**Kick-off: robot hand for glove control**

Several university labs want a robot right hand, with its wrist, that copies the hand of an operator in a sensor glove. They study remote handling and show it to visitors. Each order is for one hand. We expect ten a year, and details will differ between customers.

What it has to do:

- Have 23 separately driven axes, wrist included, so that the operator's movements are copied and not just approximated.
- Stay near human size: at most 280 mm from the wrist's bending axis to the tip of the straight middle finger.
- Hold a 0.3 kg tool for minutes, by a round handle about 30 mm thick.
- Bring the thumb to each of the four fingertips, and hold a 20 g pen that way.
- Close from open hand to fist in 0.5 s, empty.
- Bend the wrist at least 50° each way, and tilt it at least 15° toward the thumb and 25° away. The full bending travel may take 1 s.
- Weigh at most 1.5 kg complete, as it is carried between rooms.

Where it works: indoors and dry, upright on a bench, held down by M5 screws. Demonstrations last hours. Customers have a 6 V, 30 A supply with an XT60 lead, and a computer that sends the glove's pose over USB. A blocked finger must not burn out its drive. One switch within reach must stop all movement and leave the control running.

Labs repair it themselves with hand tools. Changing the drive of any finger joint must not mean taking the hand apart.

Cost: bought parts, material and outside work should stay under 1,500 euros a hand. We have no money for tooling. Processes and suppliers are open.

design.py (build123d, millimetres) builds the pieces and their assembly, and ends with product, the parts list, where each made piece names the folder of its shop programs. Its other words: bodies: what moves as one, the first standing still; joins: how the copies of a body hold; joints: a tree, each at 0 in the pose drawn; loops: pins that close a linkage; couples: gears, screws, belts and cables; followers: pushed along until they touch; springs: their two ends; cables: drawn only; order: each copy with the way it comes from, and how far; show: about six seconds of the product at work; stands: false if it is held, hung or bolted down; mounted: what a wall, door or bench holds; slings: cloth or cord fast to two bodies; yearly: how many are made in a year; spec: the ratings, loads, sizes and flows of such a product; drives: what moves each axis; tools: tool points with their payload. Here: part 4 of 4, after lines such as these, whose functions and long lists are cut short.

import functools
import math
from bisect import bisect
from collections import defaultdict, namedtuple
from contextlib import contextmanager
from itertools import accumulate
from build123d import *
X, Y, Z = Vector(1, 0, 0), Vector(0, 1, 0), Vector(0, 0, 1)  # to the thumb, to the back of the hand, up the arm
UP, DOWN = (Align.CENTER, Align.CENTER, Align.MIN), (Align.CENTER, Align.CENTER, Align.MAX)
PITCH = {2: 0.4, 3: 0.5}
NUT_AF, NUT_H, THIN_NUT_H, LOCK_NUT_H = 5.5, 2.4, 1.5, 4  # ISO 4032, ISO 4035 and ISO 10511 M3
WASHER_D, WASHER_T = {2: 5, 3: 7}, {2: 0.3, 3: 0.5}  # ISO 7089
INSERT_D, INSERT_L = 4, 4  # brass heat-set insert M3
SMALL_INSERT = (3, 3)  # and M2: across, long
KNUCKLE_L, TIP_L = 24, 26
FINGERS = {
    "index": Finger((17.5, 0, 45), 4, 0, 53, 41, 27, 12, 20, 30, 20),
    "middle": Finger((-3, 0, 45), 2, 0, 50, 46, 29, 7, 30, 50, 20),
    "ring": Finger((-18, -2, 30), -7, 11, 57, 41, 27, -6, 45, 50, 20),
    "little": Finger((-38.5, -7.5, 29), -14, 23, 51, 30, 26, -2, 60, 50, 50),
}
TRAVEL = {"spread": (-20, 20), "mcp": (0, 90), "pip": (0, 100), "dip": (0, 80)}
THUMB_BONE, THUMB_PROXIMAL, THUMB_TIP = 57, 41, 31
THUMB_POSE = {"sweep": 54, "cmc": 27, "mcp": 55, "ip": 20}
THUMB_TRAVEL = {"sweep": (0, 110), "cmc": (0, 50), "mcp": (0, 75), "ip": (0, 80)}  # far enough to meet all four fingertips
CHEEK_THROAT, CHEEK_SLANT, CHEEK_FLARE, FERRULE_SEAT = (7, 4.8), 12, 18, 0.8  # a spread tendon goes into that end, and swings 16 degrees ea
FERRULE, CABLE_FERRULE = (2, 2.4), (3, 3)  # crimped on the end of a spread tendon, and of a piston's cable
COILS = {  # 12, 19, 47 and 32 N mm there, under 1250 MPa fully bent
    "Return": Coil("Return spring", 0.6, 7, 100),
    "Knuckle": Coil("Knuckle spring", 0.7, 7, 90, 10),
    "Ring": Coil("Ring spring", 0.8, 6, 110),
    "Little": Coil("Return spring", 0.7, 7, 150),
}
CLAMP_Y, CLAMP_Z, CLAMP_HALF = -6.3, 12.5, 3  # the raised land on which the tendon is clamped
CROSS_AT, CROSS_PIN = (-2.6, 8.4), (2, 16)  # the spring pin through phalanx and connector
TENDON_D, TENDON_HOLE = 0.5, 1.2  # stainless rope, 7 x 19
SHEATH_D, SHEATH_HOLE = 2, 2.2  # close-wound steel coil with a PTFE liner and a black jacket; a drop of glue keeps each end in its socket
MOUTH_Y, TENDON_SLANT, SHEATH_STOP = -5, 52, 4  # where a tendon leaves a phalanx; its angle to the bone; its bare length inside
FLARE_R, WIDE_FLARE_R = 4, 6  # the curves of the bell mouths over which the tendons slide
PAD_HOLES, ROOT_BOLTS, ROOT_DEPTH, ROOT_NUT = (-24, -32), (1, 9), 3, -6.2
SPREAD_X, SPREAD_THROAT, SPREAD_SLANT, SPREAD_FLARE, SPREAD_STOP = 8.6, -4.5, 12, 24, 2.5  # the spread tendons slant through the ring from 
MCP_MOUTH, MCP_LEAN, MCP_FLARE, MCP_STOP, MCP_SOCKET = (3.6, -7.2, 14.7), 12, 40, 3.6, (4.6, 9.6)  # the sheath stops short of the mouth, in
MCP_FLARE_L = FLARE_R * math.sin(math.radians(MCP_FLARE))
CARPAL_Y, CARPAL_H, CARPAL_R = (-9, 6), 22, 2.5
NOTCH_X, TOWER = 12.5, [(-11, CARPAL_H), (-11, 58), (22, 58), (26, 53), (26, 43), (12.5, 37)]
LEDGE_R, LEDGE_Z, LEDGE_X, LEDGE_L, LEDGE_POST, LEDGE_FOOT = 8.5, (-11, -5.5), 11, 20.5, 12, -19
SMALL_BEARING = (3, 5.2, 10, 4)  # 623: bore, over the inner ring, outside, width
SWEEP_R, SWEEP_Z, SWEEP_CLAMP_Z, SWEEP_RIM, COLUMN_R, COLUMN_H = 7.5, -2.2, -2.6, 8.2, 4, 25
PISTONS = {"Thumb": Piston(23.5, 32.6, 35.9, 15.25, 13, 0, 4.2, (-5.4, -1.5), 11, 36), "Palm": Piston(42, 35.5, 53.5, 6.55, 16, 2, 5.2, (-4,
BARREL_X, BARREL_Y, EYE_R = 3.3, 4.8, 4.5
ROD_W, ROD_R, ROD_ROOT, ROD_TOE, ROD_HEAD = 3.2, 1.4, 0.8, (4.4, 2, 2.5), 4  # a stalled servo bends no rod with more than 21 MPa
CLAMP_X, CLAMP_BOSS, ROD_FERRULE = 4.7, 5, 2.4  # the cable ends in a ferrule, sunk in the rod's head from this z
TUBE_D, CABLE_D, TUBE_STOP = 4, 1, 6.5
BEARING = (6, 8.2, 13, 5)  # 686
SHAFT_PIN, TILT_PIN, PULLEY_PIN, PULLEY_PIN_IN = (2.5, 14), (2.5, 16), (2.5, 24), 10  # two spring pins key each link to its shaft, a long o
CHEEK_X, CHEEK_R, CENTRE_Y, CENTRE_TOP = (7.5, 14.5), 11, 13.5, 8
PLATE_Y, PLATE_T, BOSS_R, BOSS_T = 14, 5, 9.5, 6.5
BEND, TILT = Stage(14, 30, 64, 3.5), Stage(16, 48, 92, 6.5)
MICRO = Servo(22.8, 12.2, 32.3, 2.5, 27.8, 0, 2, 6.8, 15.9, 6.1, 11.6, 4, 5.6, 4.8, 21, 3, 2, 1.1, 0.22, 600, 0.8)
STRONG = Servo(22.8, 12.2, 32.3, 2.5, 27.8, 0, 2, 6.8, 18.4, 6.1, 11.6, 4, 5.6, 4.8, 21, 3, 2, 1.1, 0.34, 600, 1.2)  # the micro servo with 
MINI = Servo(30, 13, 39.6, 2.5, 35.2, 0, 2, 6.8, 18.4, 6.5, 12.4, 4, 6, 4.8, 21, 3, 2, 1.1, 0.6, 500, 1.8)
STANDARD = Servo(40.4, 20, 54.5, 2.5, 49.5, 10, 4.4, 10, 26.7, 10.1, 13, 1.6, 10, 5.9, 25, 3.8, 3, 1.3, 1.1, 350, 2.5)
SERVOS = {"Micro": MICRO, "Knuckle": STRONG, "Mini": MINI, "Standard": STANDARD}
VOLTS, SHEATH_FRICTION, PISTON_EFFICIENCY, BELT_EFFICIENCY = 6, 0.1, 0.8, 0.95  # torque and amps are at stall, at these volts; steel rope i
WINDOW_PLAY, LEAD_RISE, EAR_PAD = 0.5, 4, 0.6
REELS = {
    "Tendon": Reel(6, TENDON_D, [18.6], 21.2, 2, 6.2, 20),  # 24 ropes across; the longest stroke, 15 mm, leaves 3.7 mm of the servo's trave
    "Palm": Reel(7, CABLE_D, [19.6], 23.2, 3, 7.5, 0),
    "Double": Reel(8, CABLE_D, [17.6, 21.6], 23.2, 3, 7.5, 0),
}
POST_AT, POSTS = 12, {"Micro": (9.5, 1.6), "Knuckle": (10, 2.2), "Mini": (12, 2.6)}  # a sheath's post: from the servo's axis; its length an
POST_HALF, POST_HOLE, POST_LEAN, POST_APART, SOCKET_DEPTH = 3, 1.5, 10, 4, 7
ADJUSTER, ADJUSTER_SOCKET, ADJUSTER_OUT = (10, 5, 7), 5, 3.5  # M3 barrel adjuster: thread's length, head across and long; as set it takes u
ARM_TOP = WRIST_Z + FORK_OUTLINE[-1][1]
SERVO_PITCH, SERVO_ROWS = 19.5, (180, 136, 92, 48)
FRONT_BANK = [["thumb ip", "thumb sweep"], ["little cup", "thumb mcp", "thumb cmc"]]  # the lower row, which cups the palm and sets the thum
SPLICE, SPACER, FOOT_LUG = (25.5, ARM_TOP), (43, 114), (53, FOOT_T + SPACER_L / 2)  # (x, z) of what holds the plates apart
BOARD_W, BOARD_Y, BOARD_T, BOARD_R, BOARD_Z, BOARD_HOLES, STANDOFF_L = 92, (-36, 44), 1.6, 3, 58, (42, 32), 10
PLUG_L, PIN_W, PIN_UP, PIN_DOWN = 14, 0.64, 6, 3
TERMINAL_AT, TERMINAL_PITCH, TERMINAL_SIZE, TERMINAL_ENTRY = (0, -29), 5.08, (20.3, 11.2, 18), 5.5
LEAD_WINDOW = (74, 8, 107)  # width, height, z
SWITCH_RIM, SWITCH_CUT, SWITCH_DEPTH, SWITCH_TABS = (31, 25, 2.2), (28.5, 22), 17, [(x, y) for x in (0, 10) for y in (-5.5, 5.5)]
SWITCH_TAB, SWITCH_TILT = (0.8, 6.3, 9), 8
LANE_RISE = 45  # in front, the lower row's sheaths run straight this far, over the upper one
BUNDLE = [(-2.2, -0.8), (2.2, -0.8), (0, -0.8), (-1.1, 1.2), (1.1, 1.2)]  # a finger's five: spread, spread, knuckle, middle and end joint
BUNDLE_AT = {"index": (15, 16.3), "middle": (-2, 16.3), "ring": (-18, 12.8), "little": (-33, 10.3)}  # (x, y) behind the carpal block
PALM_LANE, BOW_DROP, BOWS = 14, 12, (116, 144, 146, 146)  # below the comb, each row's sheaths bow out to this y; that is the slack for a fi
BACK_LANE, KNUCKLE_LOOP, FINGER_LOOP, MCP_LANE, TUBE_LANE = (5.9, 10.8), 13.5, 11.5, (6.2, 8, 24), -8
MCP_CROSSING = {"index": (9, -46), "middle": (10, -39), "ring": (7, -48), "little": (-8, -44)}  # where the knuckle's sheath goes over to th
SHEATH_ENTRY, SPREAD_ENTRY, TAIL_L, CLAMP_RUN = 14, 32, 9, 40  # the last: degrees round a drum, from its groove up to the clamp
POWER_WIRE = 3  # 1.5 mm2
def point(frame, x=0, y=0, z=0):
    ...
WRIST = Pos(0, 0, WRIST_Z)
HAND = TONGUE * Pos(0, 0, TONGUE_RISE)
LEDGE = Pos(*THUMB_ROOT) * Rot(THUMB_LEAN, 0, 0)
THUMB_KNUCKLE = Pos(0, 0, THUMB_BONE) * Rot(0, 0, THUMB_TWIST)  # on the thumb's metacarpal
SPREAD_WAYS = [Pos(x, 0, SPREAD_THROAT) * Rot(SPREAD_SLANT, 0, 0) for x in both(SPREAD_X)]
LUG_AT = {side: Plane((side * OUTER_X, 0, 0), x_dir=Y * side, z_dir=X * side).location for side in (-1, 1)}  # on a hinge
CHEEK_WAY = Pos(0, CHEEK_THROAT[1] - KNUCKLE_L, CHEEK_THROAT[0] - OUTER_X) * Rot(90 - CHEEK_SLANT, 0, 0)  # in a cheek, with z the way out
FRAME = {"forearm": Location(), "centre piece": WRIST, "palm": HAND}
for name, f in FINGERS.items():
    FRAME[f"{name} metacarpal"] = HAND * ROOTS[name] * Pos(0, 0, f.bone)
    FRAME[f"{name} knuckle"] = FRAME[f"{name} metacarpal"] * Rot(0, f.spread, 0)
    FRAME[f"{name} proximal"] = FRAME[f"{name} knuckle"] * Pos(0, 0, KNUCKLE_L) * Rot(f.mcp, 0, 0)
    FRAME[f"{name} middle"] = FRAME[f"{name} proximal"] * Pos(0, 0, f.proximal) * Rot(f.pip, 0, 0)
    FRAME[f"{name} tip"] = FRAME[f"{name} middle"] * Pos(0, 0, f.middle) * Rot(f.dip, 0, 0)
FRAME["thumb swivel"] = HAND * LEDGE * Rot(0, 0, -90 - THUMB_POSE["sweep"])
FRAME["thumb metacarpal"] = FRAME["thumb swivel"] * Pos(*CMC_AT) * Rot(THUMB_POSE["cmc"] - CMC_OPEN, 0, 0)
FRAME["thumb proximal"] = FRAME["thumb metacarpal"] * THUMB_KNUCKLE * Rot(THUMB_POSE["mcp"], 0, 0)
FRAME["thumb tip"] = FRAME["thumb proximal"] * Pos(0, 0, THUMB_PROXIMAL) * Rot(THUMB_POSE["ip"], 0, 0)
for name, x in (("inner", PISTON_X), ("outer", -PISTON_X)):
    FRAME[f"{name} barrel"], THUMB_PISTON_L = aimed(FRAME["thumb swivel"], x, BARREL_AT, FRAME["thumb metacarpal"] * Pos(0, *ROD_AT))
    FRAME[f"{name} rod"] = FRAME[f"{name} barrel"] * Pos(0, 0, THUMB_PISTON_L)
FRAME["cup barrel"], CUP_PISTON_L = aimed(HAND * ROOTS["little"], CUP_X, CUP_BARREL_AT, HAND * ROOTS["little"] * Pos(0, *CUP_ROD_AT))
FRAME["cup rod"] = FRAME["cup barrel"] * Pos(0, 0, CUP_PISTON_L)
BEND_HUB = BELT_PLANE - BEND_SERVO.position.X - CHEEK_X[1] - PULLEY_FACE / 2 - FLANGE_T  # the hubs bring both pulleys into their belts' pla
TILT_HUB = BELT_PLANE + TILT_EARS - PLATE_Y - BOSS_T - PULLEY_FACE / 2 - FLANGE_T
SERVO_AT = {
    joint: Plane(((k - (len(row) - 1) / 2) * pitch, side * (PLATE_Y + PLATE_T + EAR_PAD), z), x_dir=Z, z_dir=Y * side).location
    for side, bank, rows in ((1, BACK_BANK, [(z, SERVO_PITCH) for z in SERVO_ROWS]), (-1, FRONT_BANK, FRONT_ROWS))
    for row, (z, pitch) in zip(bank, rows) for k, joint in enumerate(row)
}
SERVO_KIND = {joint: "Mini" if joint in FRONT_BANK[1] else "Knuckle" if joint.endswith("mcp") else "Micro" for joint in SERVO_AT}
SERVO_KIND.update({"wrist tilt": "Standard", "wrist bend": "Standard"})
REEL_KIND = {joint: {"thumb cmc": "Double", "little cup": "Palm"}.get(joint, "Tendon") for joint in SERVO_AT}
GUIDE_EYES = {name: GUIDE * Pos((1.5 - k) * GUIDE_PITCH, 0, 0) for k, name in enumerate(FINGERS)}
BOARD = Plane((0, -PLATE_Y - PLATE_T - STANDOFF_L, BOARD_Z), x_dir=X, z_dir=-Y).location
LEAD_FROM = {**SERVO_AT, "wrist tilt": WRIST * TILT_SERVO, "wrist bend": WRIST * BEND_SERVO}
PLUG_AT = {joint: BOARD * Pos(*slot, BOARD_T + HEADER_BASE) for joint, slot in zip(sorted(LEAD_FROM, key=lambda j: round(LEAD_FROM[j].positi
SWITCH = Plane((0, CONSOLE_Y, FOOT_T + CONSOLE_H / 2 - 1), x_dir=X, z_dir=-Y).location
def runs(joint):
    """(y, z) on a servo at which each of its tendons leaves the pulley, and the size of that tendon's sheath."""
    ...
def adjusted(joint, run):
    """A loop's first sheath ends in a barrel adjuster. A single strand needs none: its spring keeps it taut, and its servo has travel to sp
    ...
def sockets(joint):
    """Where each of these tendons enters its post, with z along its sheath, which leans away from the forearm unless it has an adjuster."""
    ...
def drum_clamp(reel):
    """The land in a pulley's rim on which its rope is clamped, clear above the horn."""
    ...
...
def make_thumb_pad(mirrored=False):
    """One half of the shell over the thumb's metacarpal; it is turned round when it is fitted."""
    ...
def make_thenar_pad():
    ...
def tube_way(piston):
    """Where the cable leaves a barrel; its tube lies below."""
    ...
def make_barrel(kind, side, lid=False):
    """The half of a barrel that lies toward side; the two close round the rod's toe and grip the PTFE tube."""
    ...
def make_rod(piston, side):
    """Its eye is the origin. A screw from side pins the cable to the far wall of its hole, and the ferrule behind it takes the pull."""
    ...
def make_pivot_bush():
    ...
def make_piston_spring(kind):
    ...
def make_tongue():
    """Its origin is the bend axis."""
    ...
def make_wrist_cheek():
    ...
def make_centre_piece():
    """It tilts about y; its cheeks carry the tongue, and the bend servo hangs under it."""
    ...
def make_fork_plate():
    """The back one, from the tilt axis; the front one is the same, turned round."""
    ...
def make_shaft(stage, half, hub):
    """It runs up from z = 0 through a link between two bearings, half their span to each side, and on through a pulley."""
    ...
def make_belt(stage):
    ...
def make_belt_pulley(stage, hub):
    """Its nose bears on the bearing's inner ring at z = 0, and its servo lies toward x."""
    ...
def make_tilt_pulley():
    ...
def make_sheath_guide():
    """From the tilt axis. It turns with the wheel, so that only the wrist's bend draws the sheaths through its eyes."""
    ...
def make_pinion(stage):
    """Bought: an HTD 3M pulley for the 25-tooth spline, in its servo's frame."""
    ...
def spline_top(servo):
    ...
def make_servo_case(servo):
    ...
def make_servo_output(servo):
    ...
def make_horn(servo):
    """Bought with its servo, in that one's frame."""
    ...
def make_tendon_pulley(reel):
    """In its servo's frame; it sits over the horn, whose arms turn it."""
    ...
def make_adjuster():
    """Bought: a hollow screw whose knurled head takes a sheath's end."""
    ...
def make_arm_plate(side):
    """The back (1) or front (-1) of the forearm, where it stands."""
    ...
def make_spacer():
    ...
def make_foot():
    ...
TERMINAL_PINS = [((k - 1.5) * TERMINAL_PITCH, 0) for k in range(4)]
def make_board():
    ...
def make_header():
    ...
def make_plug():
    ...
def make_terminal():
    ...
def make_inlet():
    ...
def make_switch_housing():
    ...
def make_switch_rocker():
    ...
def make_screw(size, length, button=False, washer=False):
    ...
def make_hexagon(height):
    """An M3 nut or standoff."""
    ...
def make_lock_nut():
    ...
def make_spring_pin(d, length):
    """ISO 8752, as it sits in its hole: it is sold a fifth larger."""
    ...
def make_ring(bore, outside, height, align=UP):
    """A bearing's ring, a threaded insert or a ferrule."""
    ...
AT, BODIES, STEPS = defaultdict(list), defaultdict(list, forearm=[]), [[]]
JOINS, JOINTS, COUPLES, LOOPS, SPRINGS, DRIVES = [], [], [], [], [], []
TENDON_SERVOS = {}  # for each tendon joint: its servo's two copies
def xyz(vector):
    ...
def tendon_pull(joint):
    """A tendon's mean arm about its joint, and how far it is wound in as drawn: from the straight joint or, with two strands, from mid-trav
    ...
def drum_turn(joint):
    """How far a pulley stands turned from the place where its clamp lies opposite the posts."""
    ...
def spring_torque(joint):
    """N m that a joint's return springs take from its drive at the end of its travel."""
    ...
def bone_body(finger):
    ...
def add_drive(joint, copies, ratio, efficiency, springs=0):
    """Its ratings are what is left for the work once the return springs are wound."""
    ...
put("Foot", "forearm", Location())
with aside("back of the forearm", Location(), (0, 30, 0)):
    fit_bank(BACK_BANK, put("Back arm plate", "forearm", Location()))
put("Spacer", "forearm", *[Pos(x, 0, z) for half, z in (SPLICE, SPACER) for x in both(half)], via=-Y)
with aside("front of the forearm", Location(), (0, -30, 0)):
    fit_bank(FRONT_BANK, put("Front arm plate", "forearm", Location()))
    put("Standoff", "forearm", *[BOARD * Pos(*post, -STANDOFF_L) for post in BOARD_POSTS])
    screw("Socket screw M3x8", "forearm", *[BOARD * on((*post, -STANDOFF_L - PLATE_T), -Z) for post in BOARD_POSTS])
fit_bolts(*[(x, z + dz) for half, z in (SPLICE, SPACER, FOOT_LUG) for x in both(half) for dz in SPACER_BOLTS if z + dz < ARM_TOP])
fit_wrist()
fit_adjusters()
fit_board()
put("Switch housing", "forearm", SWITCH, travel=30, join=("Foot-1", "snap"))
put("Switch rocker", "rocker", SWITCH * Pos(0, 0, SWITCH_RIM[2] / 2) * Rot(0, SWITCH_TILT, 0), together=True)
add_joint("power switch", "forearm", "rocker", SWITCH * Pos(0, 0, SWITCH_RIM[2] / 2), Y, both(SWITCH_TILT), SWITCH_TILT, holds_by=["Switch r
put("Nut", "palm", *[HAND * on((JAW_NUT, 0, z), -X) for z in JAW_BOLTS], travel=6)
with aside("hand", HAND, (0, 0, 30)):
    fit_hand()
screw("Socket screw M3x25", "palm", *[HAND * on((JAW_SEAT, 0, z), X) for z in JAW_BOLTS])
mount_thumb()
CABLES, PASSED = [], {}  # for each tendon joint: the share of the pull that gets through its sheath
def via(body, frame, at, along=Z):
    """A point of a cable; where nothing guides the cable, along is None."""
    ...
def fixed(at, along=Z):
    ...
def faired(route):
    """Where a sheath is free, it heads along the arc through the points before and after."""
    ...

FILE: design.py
def turning(route, steps=8):
    """All the bends of a sheath as it is drawn, in radians."""
    headings = []
    for (_, start, out), (_, end, into) in zip(route, route[1:]):
        out, into = Vector(out), Vector(into)
        between = (Vector(end) - Vector(start)).normalized() * 3 - out - into
        headings += [out * (1 - t) ** 2 + between * 2 * t * (1 - t) + into * t * t for t in (k / steps for k in range(steps + 1))]
    return math.radians(sum(a.get_angle(b) for a, b in zip(headings, headings[1:])))


def add_tendon(joint, run, sheathed, bare):
    """From its pulley's clamp through a sheath, whose far socket is the last of the points sheathed, and on bare to its end."""
    at, (exits, sheath), socket = SERVO_AT[joint], runs(joint), SERVO_AT[joint] * sockets(joint)[run]
    (y, z), reel, long = exits[run], REELS[REEL_KIND[joint]], POSTS[SERVO_KIND[joint]][0]
    hand, body, rope, clamp = math.copysign(1, y), f"{joint} pulley", reel.rope, at * Rot(0, 0, drum_turn(joint)) * drum_clamp(reel)
    wrap = 90 + hand * drum_turn(joint) - CLAMP_RUN
    steps = math.ceil(wrap / 60)
    drum = [via(body, clamp, (drum_clamp(reel).position.Z - z, -hand * (reel.clamp + rope) / 2, rope / 2), -Y * hand)]
    drum += [via(body if k else "forearm", at * Rot(0, 0, hand * wrap * k / steps), (0, y, z), X) for k in range(steps, -1, -1)]
    end, depth = (long + ADJUSTER_OUT + ADJUSTER[2], ADJUSTER_SOCKET) if adjusted(joint, run) else (long, SOCKET_DEPTH)
    route = [via("forearm", socket, (0, 0, s)) for s in (end - depth, end)]
    if joint in FRONT_BANK[1]:
        route.append(via("forearm", socket, (0, 0, LANE_RISE), None))
    route = faired(route + sheathed)
    PASSED[joint] = min(PASSED.get(joint, 1), math.exp(-SHEATH_FRICTION * turning(route)))
    CABLES.append({"d": sheath, "finish": "black plastic" if sheath == SHEATH_D else "white plastic", "through": route})
    CABLES.append({"d": rope, "finish": "stainless steel", "through": drum + route + bare})


def over_mouth(near, throat, far, side=1):
    """The points of a tendon from the throat of a bell mouth, over its curve, on to the clamp and its cut tail."""
    y = CLAMP_Y - TENDON_D / 2
    clamp = [via(far, FRAME[far], (1.9 * side, y - lift, CLAMP_Z + z), (0, -lift / 4, 1)) for lift, z in ((0, -CLAMP_HALF), (0, 2), (3, TAIL_L))]
    ahead = point(throat.inverse(), *clamp[0][1])
    turn = math.degrees(math.atan2(ahead.Y, ahead.Z - FLARE_R / 4))
    radius = math.copysign(FLARE_R + TENDON_HOLE / 2, turn)
    curve = [via(near, throat * Pos(0, radius, 0) * Rot(-turn, 0, 0), (0, -radius, 0))] * (abs(turn) > 10)
    return [via(near, throat, (0, 0, 0)), *curve, *clamp]


def into_phalanx(near, hinge, travel, far):
    """The points of a sheath that ends in the bore before a hinge, and those of its tendon from there."""
    throat = hinge * tendon_way(travel[1])
    return [via(near, throat, (0, 0, -s)) for s in (SHEATH_ENTRY, SHEATH_STOP)], over_mouth(near, throat, far)


def route_finger(name):
    f, bone, lane = FINGERS[name], bone_body(name), BUNDLE_AT[name]
    at, knuckle, proximal, middle = (FRAME[f"{name} {link}"] for link in ("metacarpal", "knuckle", "proximal", "middle"))

    def wrist(joint, k):
        (dx, dy), post, eye = BUNDLE[k], SERVO_AT[f"{name} {joint}"].position, WRIST * GUIDE_EYES[name]
        middle = (post + 2 * eye.position) / 3
        bow = fixed((middle.X + dx, BOWS[SERVO_ROWS.index(round(post.Z))] + dy, middle.Z - BOW_DROP))
        return [bow, via("centre piece", eye, (dx, dy, 0)), via("palm", HAND, (lane[0] + dx, lane[1] + dy, PALM_LANE), None)]

    for run, (side, bore) in enumerate(zip((-1, 1), SPREAD_WAYS)):
        sheathed = [via(bone, at * bore, (0, 3.5, -SPREAD_ENTRY), None), *[via(bone, at * bore, (0, 0, -s)) for s in (SPREAD_ENTRY / 2, SPREAD_STOP)]]
        end = [via(f"{name} knuckle", knuckle * Pos(0, 0, KNUCKLE_L) * LUG_AT[side] * CHEEK_WAY, (0, 0, z), -Z) for z in (0, -FERRULE_SEAT - FERRULE[1])]
        add_tendon(f"{name} spread", run, wrist("spread", run) + sheathed, [via(bone, at * bore, (0, 0, 0)), *end])
    x, z = MCP_CROSSING[name]
    side, socket_y = math.copysign(1, x), MCP_MOUTH[1]
    mouth = knuckle * knuckle_way(side)
    sheathed = [via(bone, at, (x, MCP_LANE[1], z), None), via(bone, at, (side * MCP_LANE[0], socket_y, z + MCP_LANE[2]), (0, -0.15, 1)), via(f"{name} knuckle", knuckle, (side * MCP_LANE[0], socket_y, 0))]
    sheathed += [via(f"{name} knuckle", mouth, (0, 0, -s)) for s in (MCP_SOCKET[1], MCP_STOP)]
    add_tendon(f"{name} mcp", 0, wrist("mcp", 2) + sheathed, over_mouth(f"{name} knuckle", mouth * Pos(0, 0, -MCP_FLARE_L), f"{name} proximal", side))
    for k, joint, side in ((3, "pip", -1), (4, "dip", 1)):
        loop = [via(bone, at, (side * BACK_LANE[0], BACK_LANE[1], z)) for z in (PAD_HOLES[1] - 4, PAD_HOLES[0] + 4)]
        loop.append(via(f"{name} knuckle", knuckle * Pos(0, 0, KNUCKLE_L) * Rot(f.mcp / 2, 0, 0), (side * 1.5, KNUCKLE_LOOP, 0)))
        if joint == "pip":
            sheathed, bare = into_phalanx(f"{name} proximal", proximal * Pos(0, 0, f.proximal), TRAVEL["pip"], f"{name} middle")
        else:
            loop.append(via(f"{name} proximal", proximal, (2.2, KNUCKLE_LOOP - 1, f.proximal / 2), None))
            loop.append(via(f"{name} proximal", proximal * Pos(0, 0, f.proximal) * Rot(f.pip / 2, 0, 0), (0.5, FINGER_LOOP, 0), None))
            sheathed, bare = into_phalanx(f"{name} middle", middle * Pos(0, 0, f.middle), TRAVEL["dip"], f"{name} tip")
        add_tendon(f"{name} {joint}", 0, wrist(joint, k) + loop + sheathed, bare)


def into_piston(name, piston):
    barrel, rod = f"{name} barrel", f"{name} rod"
    socket = [via(barrel, FRAME[barrel] * tube_way(piston), (0, 0, z)) for z in (-piston.socket, -TUBE_STOP, -2)]
    bare = [via(rod, FRAME[rod], (0, piston.clamp[0], z)) for z in (piston.clamp[1] - CLAMP_BOSS / 2, ROD_HEAD + 3)]
    return [via(barrel, FRAME[barrel], (0, piston.back + TUBE_LANE, -EYE_R)), *socket[:2]], [socket[2], *bare]


def route_thumb():
    bone, link, ledge = "thumb metacarpal", FRAME["thumb metacarpal"], HAND * LEDGE
    for joint, x in (("mcp", 1.2), ("ip", -1.2)):
        rise = [fixed((44 + x, -92, 290), None), via("centre piece", WRIST, (54 + x, -48, 20), None)]
        if joint == "mcp":
            loop = [via(bone, link, (0, 15, 8), None), via(bone, link, (-1.5, 10.5, 26), None)]
            sheathed, bare = into_phalanx(bone, link * THUMB_KNUCKLE, THUMB_TRAVEL["mcp"], "thumb proximal")
        else:
            loop = [via(bone, link, (0, 23, 10), None), via(bone, link, (0, 18, 36), None), via(bone, link * THUMB_KNUCKLE * Rot(THUMB_POSE["mcp"] / 2, 0, 0), (0, KNUCKLE_LOOP, 0), None)]
            sheathed, bare = into_phalanx("thumb proximal", FRAME["thumb proximal"] * Pos(0, 0, THUMB_PROXIMAL), THUMB_TRAVEL["ip"], "thumb tip")
        add_tendon(f"thumb {joint}", 0, rise + loop + sheathed, bare)
    for run, side in enumerate((1, -1)):
        rise = [fixed((60 + 1.2 * side, -14, 285), None), via("centre piece", WRIST, (50 + 4 * side, 48, 30), None)]
        loop = [via("palm", ledge, (side * SWEEP_R, LEDGE_L + 14, SWEEP_Z - 7), None)]
        sheathed = [via("palm", ledge, (side * SWEEP_R, y, SWEEP_Z), -Y) for y in (LEDGE_L, LEDGE_L - SOCKET_DEPTH)]
        wrap = [via("thumb swivel", FRAME["thumb swivel"] * Rot(0, 0, THUMB_TRAVEL["sweep"][1] / 2 + turn * side), (SWEEP_R, 0, SWEEP_Z), -Y * side) for turn in (60, 20)]
        add_tendon("thumb sweep", run, rise + loop + sheathed, [via("palm", ledge, (side * SWEEP_R, 0, SWEEP_Z), -Y), *wrap])
    for run, name in enumerate(("inner", "outer")):
        sheathed, bare = into_piston(name, PISTONS["Thumb"])
        rise = [fixed((42 + 5 * run, -4, 290), None), via("centre piece", WRIST, (34 + 6 * run, 44, 40), None)]
        if name == "inner":  # it passes through the notch under the carpal block's tower
            sheathed[0] = via("palm", HAND, (NOTCH_X + TUBE_D, CARPAL_Y[0], TOWER[-1][1] - TUBE_D), (0.1, -1, 0.1))
        add_tendon("thumb cmc", run, [*rise, via("palm", HAND, (18 + 9 * run, 24, 22 + 6 * run), None), *sheathed], bare)
    sheathed, bare = into_piston("cup", PISTONS["Palm"])
    add_tendon("little cup", 0, [fixed((-40, -100, 300), None), via("palm", FRAME["cup barrel"], (-4, -18, -32), None), *sheathed], bare)


def route_lead(joint):
    at, plug = LEAD_FROM[joint], PLUG_AT[joint]
    servo, x, window = SERVOS[SERVO_KIND[joint]], plug.position.X, LEAD_WINDOW[2]
    start = point(at, servo.axis, 0, LEAD_RISE - servo.down)
    points = [via("centre piece" if joint == "wrist bend" else "forearm", at, (servo.axis - 1, 0, LEAD_RISE - servo.down), X)]
    if joint == "wrist bend":  # a bow, for the tilt
        points.append(fixed((SPLICE[0] + 26, 0, ARM_TOP + 42), -Z))
    if servo is STANDARD:
        points += [fixed((SPLICE[0] + 10, y, z), -Z) for y, z in ((start.Y / 2, ARM_TOP + 15), (start.Y / 8, ARM_TOP - 15))]
    elif start.Z > window:
        over = Vector(math.copysign(SERVO_PITCH / 2, x - start.X), -start.Y, 0)  # it turns down between the servos
        points += [fixed(start + over / 2 + Z * over.length / 2, over), fixed(start + over, -Z)]
    elif start.Z < SERVO_ROWS[2]:
        points.append(fixed((start.X, 0, start.Z + 18)))
    if start.Z > window:
        points.append(fixed((x, 0, window + 9), -Z))
    elif start.Z < SERVO_ROWS[2]:
        points.append(fixed((x, 0, window - 9)))
    top = point(plug, z=PLUG_L)
    points += [fixed((x, -PLATE_Y + 4, window), -Y), fixed((x, top.Y, window), -Y), fixed((x, top.Y - (window - top.Z) / 2, (window + top.Z) / 2), -Z), fixed(top, Y)]
    CABLES.append({"d": servo.wire, "finish": "#d2601e plastic", "through": points})


def route_switch():
    for (x, _), tab in zip(TERMINAL_PINS, SWITCH_TABS):
        end = point(SWITCH, *tab, -SWITCH_DEPTH - SWITCH_TAB[2])
        clamp = [via("forearm", BOARD, (TERMINAL_AT[0] + x, TERMINAL_AT[1] - y, BOARD_T + TERMINAL_ENTRY), -Y) for y in (0, TERMINAL_SIZE[1] / 2 + 1)]
        CABLES.append({"d": POWER_WIRE, "finish": "red rubber", "through": [*clamp, fixed(((2 * x + end.X) / 3, -52, 15), -Y), fixed(end, -Y)]})


for name in FINGERS:
    route_finger(name)
route_thumb()
for joint in LEAD_FROM:
    route_lead(joint)
route_switch()
for joint, servo_copies in TENDON_SERVOS.items():  # each ratio is the mean over the travel, each sheath's loss that of the pose as drawn
    arm, reel, piston = tendon_pull(joint)[0], runs(joint)[0][-1][0], {"thumb cmc": "inner piston", "little cup": "cup piston"}.get(joint)
    COUPLES.append({"follows": f"{joint} servo", "drive": piston or joint, "ratio": round(-math.degrees(1 / reel) if piston else arm / reel, 3), "cable": True})
    add_drive(joint, servo_copies, arm / reel, PASSED[joint] * (PISTON_EFFICIENCY if piston else 1), spring_torque(joint))


def copies(piece, shape):
    return [at * shape for at in AT[piece]]


if __name__ == "__main__":
    assembly = Compound(children=[
        *copies("Foot", make_foot()),  # Foot
        *copies("Back arm plate", make_arm_plate(1)),  # Back arm plate
        *copies("Front arm plate", make_arm_plate(-1)),  # Front arm plate
        *copies("Spacer", make_spacer()),  # Spacer
        *copies("Fork plate", make_fork_plate()),  # Fork plate
        *copies("Centre piece", make_centre_piece()),  # Centre piece
        *copies("Wrist cheek", make_wrist_cheek()),  # Wrist cheek
        *copies("Tongue", make_tongue()),  # Tongue
        *copies("Tilt shaft", make_shaft(TILT, PLATE_Y + BOSS_T, TILT_HUB)),  # Tilt shaft
        *copies("Bend shaft", make_shaft(BEND, CHEEK_X[1], BEND_HUB)),  # Bend shaft
        *copies("Tilt pulley", make_tilt_pulley()),  # Tilt pulley
        *copies("Sheath guide", make_sheath_guide()),  # Sheath guide
        *copies("Bend pulley", make_belt_pulley(BEND, BEND_HUB)),  # Bend pulley
        *copies("Tendon pulley", make_tendon_pulley(REELS["Tendon"])),  # Tendon pulley
        *copies("Double pulley", make_tendon_pulley(REELS["Double"])),  # Double pulley
        *copies("Palm pulley", make_tendon_pulley(REELS["Palm"])),  # Palm pulley
        *copies("Controller board", make_board()),  # Controller board
        *copies("Carpal block", make_carpal_block()),  # Carpal block
        *copies("Index metacarpal", make_metacarpal("index")),  # Index metacarpal
        *copies("Middle metacarpal", make_metacarpal("middle")),  # Middle metacarpal
        *copies("Ring metacarpal", make_metacarpal("ring")),  # Ring metacarpal
        *copies("Little metacarpal", make_metacarpal("little")),  # Little metacarpal
        *copies("Metacarpal base", make_metacarpal_base()),  # Metacarpal base
        *copies("Return strip", make_return_strip()),  # Return strip
        *copies("Knuckle link", make_knuckle_link()),  # Knuckle link
        *copies("Knuckle plate", make_knuckle_plate()),  # Knuckle plate
        *copies("Spread bush", make_spread_bush()),  # Spread bush
        *copies("Knuckle cheek", make_knuckle_cheek()),  # Knuckle cheek
        *copies("Thumb cheek", make_thumb_cheek()),  # Thumb cheek
        *copies("Hinge lug", make_hinge_lug()),  # Hinge lug
        *copies("Connector", make_connector()),  # Connector
        *copies("Pivot sleeve", make_pivot_sleeve()),  # Pivot sleeve
        *copies("Spring arbor", make_spring_arbor()),  # Spring arbor
        *copies("Return spring 0", make_return_spring("Little", 0)),  # Return spring 0
        *copies("Return spring 20", make_return_spring("Return", 20)),  # Return spring 20
        *copies("Return spring 30", make_return_spring("Return", 30)),  # Return spring 30
        *copies("Return spring 50", make_return_spring("Return", 50)),  # Return spring 50
        *copies("Return spring 55", make_return_spring("Return", 55)),  # Return spring 55
        *copies("Knuckle spring 20", make_return_spring("Knuckle", 20)),  # Knuckle spring 20
        *copies("Knuckle spring 30", make_return_spring("Knuckle", 30)),  # Knuckle spring 30
        *copies("Knuckle spring 45", make_return_spring("Knuckle", 45)),  # Knuckle spring 45
        *copies("Knuckle spring 60", make_return_spring("Knuckle", 60)),  # Knuckle spring 60
        *copies("Ring spring 0", make_return_spring("Ring", 0)),  # Ring spring 0
        *copies("Proximal phalanx 30", make_proximal_phalanx(30)),  # Proximal phalanx 30
        *copies("Proximal phalanx 41", make_proximal_phalanx(41)),  # Proximal phalanx 41
        *copies("Proximal phalanx 46", make_proximal_phalanx(46)),  # Proximal phalanx 46
        *copies("Middle phalanx 26", make_middle_phalanx(26)),  # Middle phalanx 26
        *copies("Middle phalanx 27", make_middle_phalanx(27)),  # Middle phalanx 27
        *copies("Middle phalanx 29", make_middle_phalanx(29)),  # Middle phalanx 29
        *copies("Fingertip", make_fingertip()),  # Fingertip
        *copies("Thumb ledge", make_thumb_ledge()),  # Thumb ledge
        *copies("Thumb swivel", make_thumb_swivel()),  # Thumb swivel
        *copies("Sweep sleeve", make_sweep_sleeve()),  # Sweep sleeve
        *copies("Thumb metacarpal", make_thumb_metacarpal()),  # Thumb metacarpal
        *copies("Thumb phalanx", make_thumb_phalanx()),  # Thumb phalanx
        *copies("Thumb tip", make_thumb_tip()),  # Thumb tip
        *copies("Inner thumb barrel", make_barrel("Thumb", -1)),  # Inner thumb barrel
        *copies("Inner thumb barrel lid", make_barrel("Thumb", 1, lid=True)),  # Inner thumb barrel lid
        *copies("Outer thumb barrel", make_barrel("Thumb", 1)),  # Outer thumb barrel
        *copies("Outer thumb barrel lid", make_barrel("Thumb", -1, lid=True)),  # Outer thumb barrel lid
        *copies("Thumb rod", make_rod(PISTONS["Thumb"], 1)),  # Thumb rod
        *copies("Outer thumb rod", make_rod(PISTONS["Thumb"], -1)),  # Outer thumb rod
        *copies("Thumb spring", make_piston_spring("Thumb")),  # Thumb spring
        *copies("Palm barrel", make_barrel("Palm", 1)),  # Palm barrel
        *copies("Palm barrel lid", make_barrel("Palm", -1, lid=True)),  # Palm barrel lid
        *copies("Palm rod", make_rod(PISTONS["Palm"], -1)),  # Palm rod
        *copies("Palm spring", make_piston_spring("Palm")),  # Palm spring
        *copies("Pivot bush", make_pivot_bush()),  # Pivot bush
        *copies("Dome pad", make_dome_pad()),  # Dome pad
        *copies("Ring pad", make_ring_pad()),  # Ring pad
        *copies("Little pad", make_little_pad()),  # Little pad
        *copies("Edge pad", make_edge_pad()),  # Edge pad
        *copies("Thenar pad", make_thenar_pad()),  # Thenar pad
        *copies("Inner thumb pad", make_thumb_pad()),  # Inner thumb pad
        *copies("Outer thumb pad", make_thumb_pad(mirrored=True)),  # Outer thumb pad
        *copies("Plate post", make_plate_post()),  # Plate post
        *copies("Back plate", make_back_plate()),  # Back plate
        *copies("Micro servo", make_servo_case(MICRO)),  # Micro servo
        *copies("Micro servo output", make_servo_output(MICRO)),  # Micro servo output
        *copies("Micro servo horn", make_horn(MICRO)),  # Micro servo horn
        *copies("Knuckle servo", make_servo_case(STRONG)),  # Knuckle servo
        *copies("Knuckle servo output", make_servo_output(STRONG)),  # Knuckle servo output
        *copies("Knuckle servo horn", make_horn(STRONG)),  # Knuckle servo horn
        *copies("Mini servo", make_servo_case(MINI)),  # Mini servo
        *copies("Mini servo output", make_servo_output(MINI)),  # Mini servo output
        *copies("Mini servo horn", make_horn(MINI)),  # Mini servo horn
        *copies("Standard servo", make_servo_case(STANDARD)),  # Standard servo
        *copies("Standard servo output", make_servo_output(STANDARD)),  # Standard servo output
        *copies("Tilt pinion", make_pinion(TILT)),  # Tilt pinion
        *copies("Bend pinion", make_pinion(BEND)),  # Bend pinion
        *copies("Tilt belt", make_belt(TILT)),  # Tilt belt
        *copies("Bend belt", make_belt(BEND)),  # Bend belt
        *copies("Bearing 686 inner ring", make_ring(*BEARING[:2], BEARING[3])),  # Bearing 686 inner ring
        *copies("Bearing 686 outer ring", make_ring(*BEARING[1:])),  # Bearing 686 outer ring
        *copies("Bearing 623 inner ring", make_ring(*SMALL_BEARING[:2], SMALL_BEARING[3])),  # Bearing 623 inner ring
        *copies("Bearing 623 outer ring", make_ring(*SMALL_BEARING[1:])),  # Bearing 623 outer ring
        *copies("Sweep bush", make_sweep_bush()),  # Sweep bush
        *copies("Servo header", make_header()),  # Servo header
        *copies("Servo plug", make_plug()),  # Servo plug
        *copies("Switch terminal", make_terminal()),  # Switch terminal
        *copies("Power inlet", make_inlet()),  # Power inlet
        *copies("Switch housing", make_switch_housing()),  # Switch housing
        *copies("Switch rocker", make_switch_rocker()),  # Switch rocker
        *copies("Standoff", make_hexagon(STANDOFF_L)),  # Standoff
        *copies("Nut", make_hexagon(NUT_H)),  # Nut
        *copies("Thin nut", make_hexagon(THIN_NUT_H)),  # Thin nut
        *copies("Adjuster", make_adjuster()),  # Adjuster

        *copies("Lock nut", make_lock_nut()),  # Lock nut
        *copies("Cross pin", make_spring_pin(*CROSS_PIN)),  # Cross pin
        *copies("Shaft pin", make_spring_pin(*SHAFT_PIN)),  # Shaft pin
        *copies("Tilt pin", make_spring_pin(*TILT_PIN)),  # Tilt pin
        *copies("Pulley pin", make_spring_pin(*PULLEY_PIN)),  # Pulley pin
        *copies("Ferrule", make_ring(TENDON_D, *FERRULE, DOWN)),  # Ferrule
        *copies("Cable ferrule", make_ring(CABLE_D, *CABLE_FERRULE)),  # Cable ferrule
        *copies("Insert", make_ring(3, INSERT_D, INSERT_L, DOWN)),  # Insert
        *copies("Small insert", make_ring(2, *SMALL_INSERT, DOWN)),  # Small insert
        *copies("Forming button screw M2x5", make_screw(2, 5, button=True)),  # Forming button screw M2x5
        *copies("Forming button screw M2x6", make_screw(2, 6, button=True)),  # Forming button screw M2x6
        *copies("Forming button screw M3x12", make_screw(3, 12, button=True)),  # Forming button screw M3x12
        *copies("Forming screw M2x6", make_screw(2, 6)),  # Forming screw M2x6
        *copies("Forming screw M2x8", make_screw(2, 8)),  # Forming screw M2x8
        *copies("Forming screw M2x10", make_screw(2, 10)),  # Forming screw M2x10
        *copies("Forming screw M2x12", make_screw(2, 12)),  # Forming screw M2x12
        *copies("Forming screw M2x14", make_screw(2, 14)),  # Forming screw M2x14
        *copies("Forming screw M2x16", make_screw(2, 16)),  # Forming screw M2x16
        *copies("Forming screw M3x10", make_screw(3, 10)),  # Forming screw M3x10
        *copies("Forming screw M3x20", make_screw(3, 20)),  # Forming screw M3x20
        *copies("Socket screw M2x10", make_screw(2, 10)),  # Socket screw M2x10
        *copies("Socket screw M2x12", make_screw(2, 12)),  # Socket screw M2x12
        *copies("Socket screw M3x4", make_screw(3, 4)),  # Socket screw M3x4
        *copies("Socket screw M3x6", make_screw(3, 6)),  # Socket screw M3x6
        *copies("Socket screw M3x8", make_screw(3, 8)),  # Socket screw M3x8
        *copies("Socket screw M3x12", make_screw(3, 12)),  # Socket screw M3x12
        *copies("Socket screw M3x16", make_screw(3, 16)),  # Socket screw M3x16
        *copies("Socket screw M3x25", make_screw(3, 25)),  # Socket screw M3x25
        *copies("Socket screw M3x35", make_screw(3, 35)),  # Socket screw M3x35
        *copies("Socket screw M3x50", make_screw(3, 50)),  # Socket screw M3x50
        *copies("Button screw M3x4", make_screw(3, 4, button=True)),  # Button screw M3x4
        *copies("Button screw M3x6", make_screw(3, 6, button=True)),  # Button screw M3x6
        *copies("Button screw M3x12", make_screw(3, 12, button=True)),  # Button screw M3x12
        *copies("Washer screw M3x6", make_screw(3, 6, washer=True)),  # Washer screw M3x6
        *copies("Washer screw M3x8", make_screw(3, 8, washer=True)),  # Washer screw M3x8
        *copies("Washer button screw M2x4", make_screw(2, 4, button=True, washer=True)),  # Washer button screw M2x4
        *copies("Washer button screw M3x6", make_screw(3, 6, button=True, washer=True)),  # Washer button screw M3x6
    ])


def made(material, finish, *names, **more):
    return {name: {"folder": name.lower().replace(" ", "_"), "material": material, "finish": finish, **more} for name in names}


def bought(title, material, finish, grams, **more):
    return {"bought": title, "material": material, "finish": finish, "grams": grams, **more}


def named(start):
    return [piece for piece in AT if piece.startswith(start)]


def thread(male, d, start, end, forming=False):
    return {"male": male, "d": d, "pitch": -PITCH[d] if forming else PITCH[d], "from": [0, 0, start], "to": [0, 0, end]}


def screw_entry(piece):
    d, length = map(int, piece.split(" M")[1].split("x"))
    head, size = "button" if "button" in piece.lower() else "socket", piece.split()[-1]
    grams = round(0.0062 * d * d * (length + 2.6 * d), 2)
    if piece.startswith("Forming"):
        return bought(f"thread-forming {head} head screw for plastics {size}", "steel", "stainless steel", grams, threads=[thread(True, d, 0, -length, True)])
    if piece.startswith("Washer"):
        return bought(f"{head} head screw with captive washer and locking patch {size}", "steel", "stainless steel", grams, threads=[thread(True, d, 0, WASHER_T[d] - length)])
    return {"bought": f"{'ISO7380' if head == 'button' else 'ISO4762'} {size}", "finish": "stainless steel"}


def spring_pin_entry(d, length):
    return bought(f"slotted spring pin ISO 8752 {d} x {length}, heavy duty", "spring steel", "oiled spring steel", round(0.0037 * d * d * length, 2), flexible=True)


def servo_entries(kind, servo, title, case, output):
    top = spline_top(servo)
    return {
        f"{kind} servo": bought(title, "pa6, glass-filled", "black plastic", case),
        f"{kind} servo output": bought(title, "brass", "brass", output, threads=[thread(False, servo.screw, top, top - servo.spline_h - 1)]),
    }


def pose(fingers=None, thumb=None, **joints):
    move = {drive["joint"]: joints.get(drive["joint"].replace(" ", "_"), 0) for drive in DRIVES}
    for name, angles in zip(FINGERS, fingers or []):
        move.update({f"{name} {joint}": angle - getattr(FINGERS[name], joint) for joint, angle in zip(TRAVEL, angles)})
    move.update({f"thumb {joint}": angle - THUMB_POSE[joint] for joint, angle in zip(THUMB_POSE, thumb or [])})
    return move


WHITE, GREY, BLACK = "#f1efe9 plastic", "#77797c plastic", "black plastic"
MICRO_TITLE = "hobby servo micro 13 g, metal gears, 180 deg, 0.22 N m at 6 V"
STRONG_TITLE = "hobby servo micro 14 g, long case, metal gears, 180 deg, 0.34 N m at 6 V"
MINI_TITLE = "hobby servo mini 26 g, metal gears, 180 deg, 0.6 N m at 6 V"
SWITCH_TITLE = "snap-in rocker switch for a 28.5 x 22 cut-out, 2 poles, 16 A each"
OPEN = [(spread, 0, 0, 0) for spread in (14, 3, -6, -14)]

product = {
    "name": "Biomimetic mechatronic robot hand",
    "yearly": 10,
    "pieces": {
        **made("PA12", WHITE, *named("Proximal"), *named("Middle phalanx"), "Fingertip", "Thumb phalanx", "Thumb tip"),
        **made("PA12", WHITE, *[piece for piece in AT if piece.endswith(" pad")], "Plate post", "Back plate"),
        **made("PA12", GREY, "Connector", "Spring arbor", "Hinge lug", "Knuckle link", "Knuckle plate", "Knuckle cheek", "Thumb cheek", "Metacarpal base", "Thumb ledge", "Thumb swivel"),
        **made("PA12", GREY, *[piece for piece in AT if piece.endswith((" metacarpal", " barrel", " lid", " rod"))], "Carpal block", "Centre piece", "Wrist cheek"),
        **made("PA12", BLACK, "Tilt pulley", "Bend pulley", "Sheath guide"),
        **made("PA12", "#b5282b plastic", "Tendon pulley", "Double pulley", "Palm pulley"),
        **made("PETG", GREY, "Back arm plate", "Front arm plate", "Fork plate"),  # warm servos would soften PLA
        **made("PLA", GREY, "Foot", "Spacer"),
        **made("PLA", "#e8641b plastic", "Tongue"),
        **made("aluminium 6061-T6", "aluminium", "Pivot sleeve"),
        **made("brass C360", "brass", "Pivot bush", "Spread bush"),
        **made("stainless steel 303", "stainless steel", "Tilt shaft", "Bend shaft", "Sweep sleeve"),
        **made("spring steel", "steel", *named(tuple(coil.name for coil in COILS.values())), flexible=True),  # four springs, each listed once for each angle that it sits at
        **made("spring steel", "steel", "Thumb spring", "Palm spring"),
        **made("rubber", "black rubber", "Return strip"),
        **made("FR4", "green", "Controller board"),
        **servo_entries("Micro", MICRO, MICRO_TITLE, 12.7, 0.69),
        "Micro servo horn": bought(MICRO_TITLE, "pom", "white plastic", 0.2),
        **servo_entries("Knuckle", STRONG, STRONG_TITLE, 13.3, 0.69),
        "Knuckle servo horn": bought(STRONG_TITLE, "pom", "white plastic", 0.2),
        **servo_entries("Mini", MINI, MINI_TITLE, 25.1, 0.69),
        "Mini servo horn": bought(MINI_TITLE, "pom", "white plastic", 0.2),
        **servo_entries("Standard", STANDARD, "hobby servo standard 55 g, metal gears, 270 deg, 1.1 N m at 6 V", 53.8, 1.2),
        "Tilt pinion": bought(f"timing pulley HTD 3M, {TILT.pinion} teeth, 9 mm belt, for a 25-tooth servo spline", "aluminium", "black paint", 4.8),
        "Bend pinion": bought(f"timing pulley HTD 3M, {BEND.pinion} teeth, 9 mm belt, for a 25-tooth servo spline", "aluminium", "black paint", 3.4),
        "Tilt belt": bought("timing belt round-tooth 3 mm, 9 wide, endless, 276 long, 92 teeth", "rubber", "black rubber", 5.4, flexible=True),
        "Bend belt": bought("timing belt round-tooth 3 mm, 9 wide, endless, 192 long, 64 teeth", "rubber", "black rubber", 3.7, flexible=True),
        **{piece: {"bought": f"BEARING {piece.split()[1]}"} for piece in named("Bearing")},
        "Sweep bush": bought("dry-running polymer bush ISO 3547, 5 x 7 x 5 with an 11 mm collar, bore E10 once pressed in", "filled pa6 with solid lubricant", "#3a3d42 plastic", 0.22),
        "Servo header": bought("pin header 3x4, 2.54 mm pitch, straight, 3 A a pin", "pbt", BLACK, 0.7),
        "Servo plug": bought("JR servo plug, 3 poles, 2.54 mm pitch, 3 A", "pa66", BLACK, 0.3),
        "Switch terminal": bought("board screw terminal, 4 poles, 5.08 mm pitch, 24 A", "pa66", "green plastic", 7.5),
        "Power inlet": bought("XT60 board plug, upright, 30 A, for the 6 V supply", "pa66", "yellow plastic", 3.5),
        "Switch housing": bought(SWITCH_TITLE, "pa66", BLACK, 10.9),
        "Switch rocker": bought(SWITCH_TITLE, "pa66", "red plastic", 3.6),
        "Standoff": bought("nylon standoff M3 x 10, tapped through", "pa66", BLACK, 0.24, threads=[thread(False, 3, end, STANDOFF_L / 2) for end in (0, STANDOFF_L)]),
        **{f"{kind} pin": spring_pin_entry(*size) for kind, size in (("Cross", CROSS_PIN), ("Shaft", SHAFT_PIN), ("Tilt", TILT_PIN), ("Pulley", PULLEY_PIN))},
        "Ferrule": bought(f"crimp stop sleeve for {TENDON_D} mm wire rope", "copper", "copper", 0.06),
        "Cable ferrule": bought(f"crimp stop sleeve for {CABLE_D} mm wire rope", "copper", "copper", 0.17),
        "Nut": {"bought": "ISO4032 M3"},
        "Thin nut": {"bought": "ISO4035 M3"},
        "Adjuster": bought("Bowden barrel adjuster M3 x 10, for a 2 mm sheath", "aluminium", "aluminium", 0.45, threads=[thread(True, 3, 0, -ADJUSTER[0])]),
        "Lock nut": {"bought": "ISO10511 M3"},
        "Insert": {"bought": "INSERT M3x4"},
        "Small insert": {"bought": "INSERT M2x3"},
        **{piece: screw_entry(piece) for piece in AT if " screw M" in piece},  # machine screws with no patch or lock nut get a threadlocker that plastics bear
    },
    "bodies": dict(BODIES),
    "joins": JOINS,
    "joints": JOINTS,
    "loops": LOOPS,
    "couples": COUPLES,
    "followers": [{"joint": "ring cup", "between": ["Ring metacarpal-1", "Little metacarpal-1"], "toward": -1}],
    "springs": SPRINGS,
    "slings": [["Return strip-1", "palm", "little metacarpal"]],  # it is screwed to the ring metacarpal too, and stretches instead of stopping them
    "drives": DRIVES,
    # The payload is held in a wrap grip, on a handle of about 30 mm that the fingers press on the palm's pads: within their ratings they hold 0.3 to 0.7 kg, by its place and the pull's direction.
    # A fingertip pinch is for light things only: 0.8 N within the ratings, 3.1 N for a moment.
    "tools": [{"on": "Dome pad-1", "at": xyz(point(HAND, 0, -35, 95)), "payload_kg": 0.3}],
    # Supply: a 6 V, 30 A bench supply at the XT60 inlet, split on the board into two banks of up to 13.3 A at stall.
    #   Each bank has a 15 A fuse, one 16 A pole of the rocker switch (four 1.5 mm2 wires from the screw terminal) and 1000 uF.
    #   The switch is the stop: it cuts all servos and leaves the logic on.
    # Logic: 5 V, 150 mA from a low-dropout regulator, fed from the inlet through a 0.5 A fuse and a diode. An Arduino Nano takes
    #   the glove's pose over USB, senses the switched rail, sets two PCA9685 drivers and reads three ADS7828 converters over I2C.
    # Servos: each has its own motor driver and potentiometer, and a three-core lead (pulse, 6 V, ground) to a 3 A header slot.
    #   Each slot has a shunt. Where a servo's mean current passes RATED_SHARE of its stall current, the Nano eases its target back,
    #   so that a blocked digit presses with its rated force. The sheath's friction then keeps that grip on half the current, 0.8 W in a micro servo.
    #   Behind that stands a resettable fuse that trips below the stall current; it holds 0.35 A for a micro servo (0.8 A at stall),
    #   0.5 A for a knuckle servo (1.2 A), 0.75 A for a mini servo (1.8 A) and 1.1 A for a wrist servo (2.5 A).
    #   Bank A, driver 1, slots 1 to 12: eight micro servos, two knuckle servos, a mini servo and the wrist's bend servo.
    #   Bank B, driver 2, slots 13 to 23: six micro, two knuckle and two mini servos and the wrist's tilt servo. PLUG_AT gives each servo's slot.
    # There are no brakes, and no position sensors outside the servos. Only the bend servo's lead crosses an axis, the wrist's tilt.
    # The sheaths slide freely under the back plates; their points there move with the links
    "cables": CABLES,
    "order": STEPS[0],
    "show": [
        {"move": pose(OPEN, (10, 0, 0, 0), wrist_bend=-30), "seconds": 1},
        {"move": pose([(spread, 55, 90, 60) for spread in (3, 2, -5, -14)], (10, 10, 10, 20), wrist_bend=35), "seconds": 1},
        {"move": pose(OPEN, (10, 0, 0, 0), wrist_bend=0, wrist_tilt=-25), "seconds": 1},
        {"move": pose([(3, 71.5, 39, 10), *OPEN[1:]], (96, 48, 37, 10), wrist_tilt=15), "seconds": 1},
        {"move": pose([*OPEN[:2], (17, 70.8, 26, 6), (-14, 10, 10, 5)], (108, 25, 41, 11), little_cup=28), "seconds": 1},
        {"move": pose(), "seconds": 1},
    ],
    "spec": {"grams": 1150, "volts": VOLTS},  # an estimate: 1.05 kg for hand, wrist and forearm, 0.1 kg for the bench foot with its switch
    "stands": False,
    "mounted": ["Foot-1"],
}
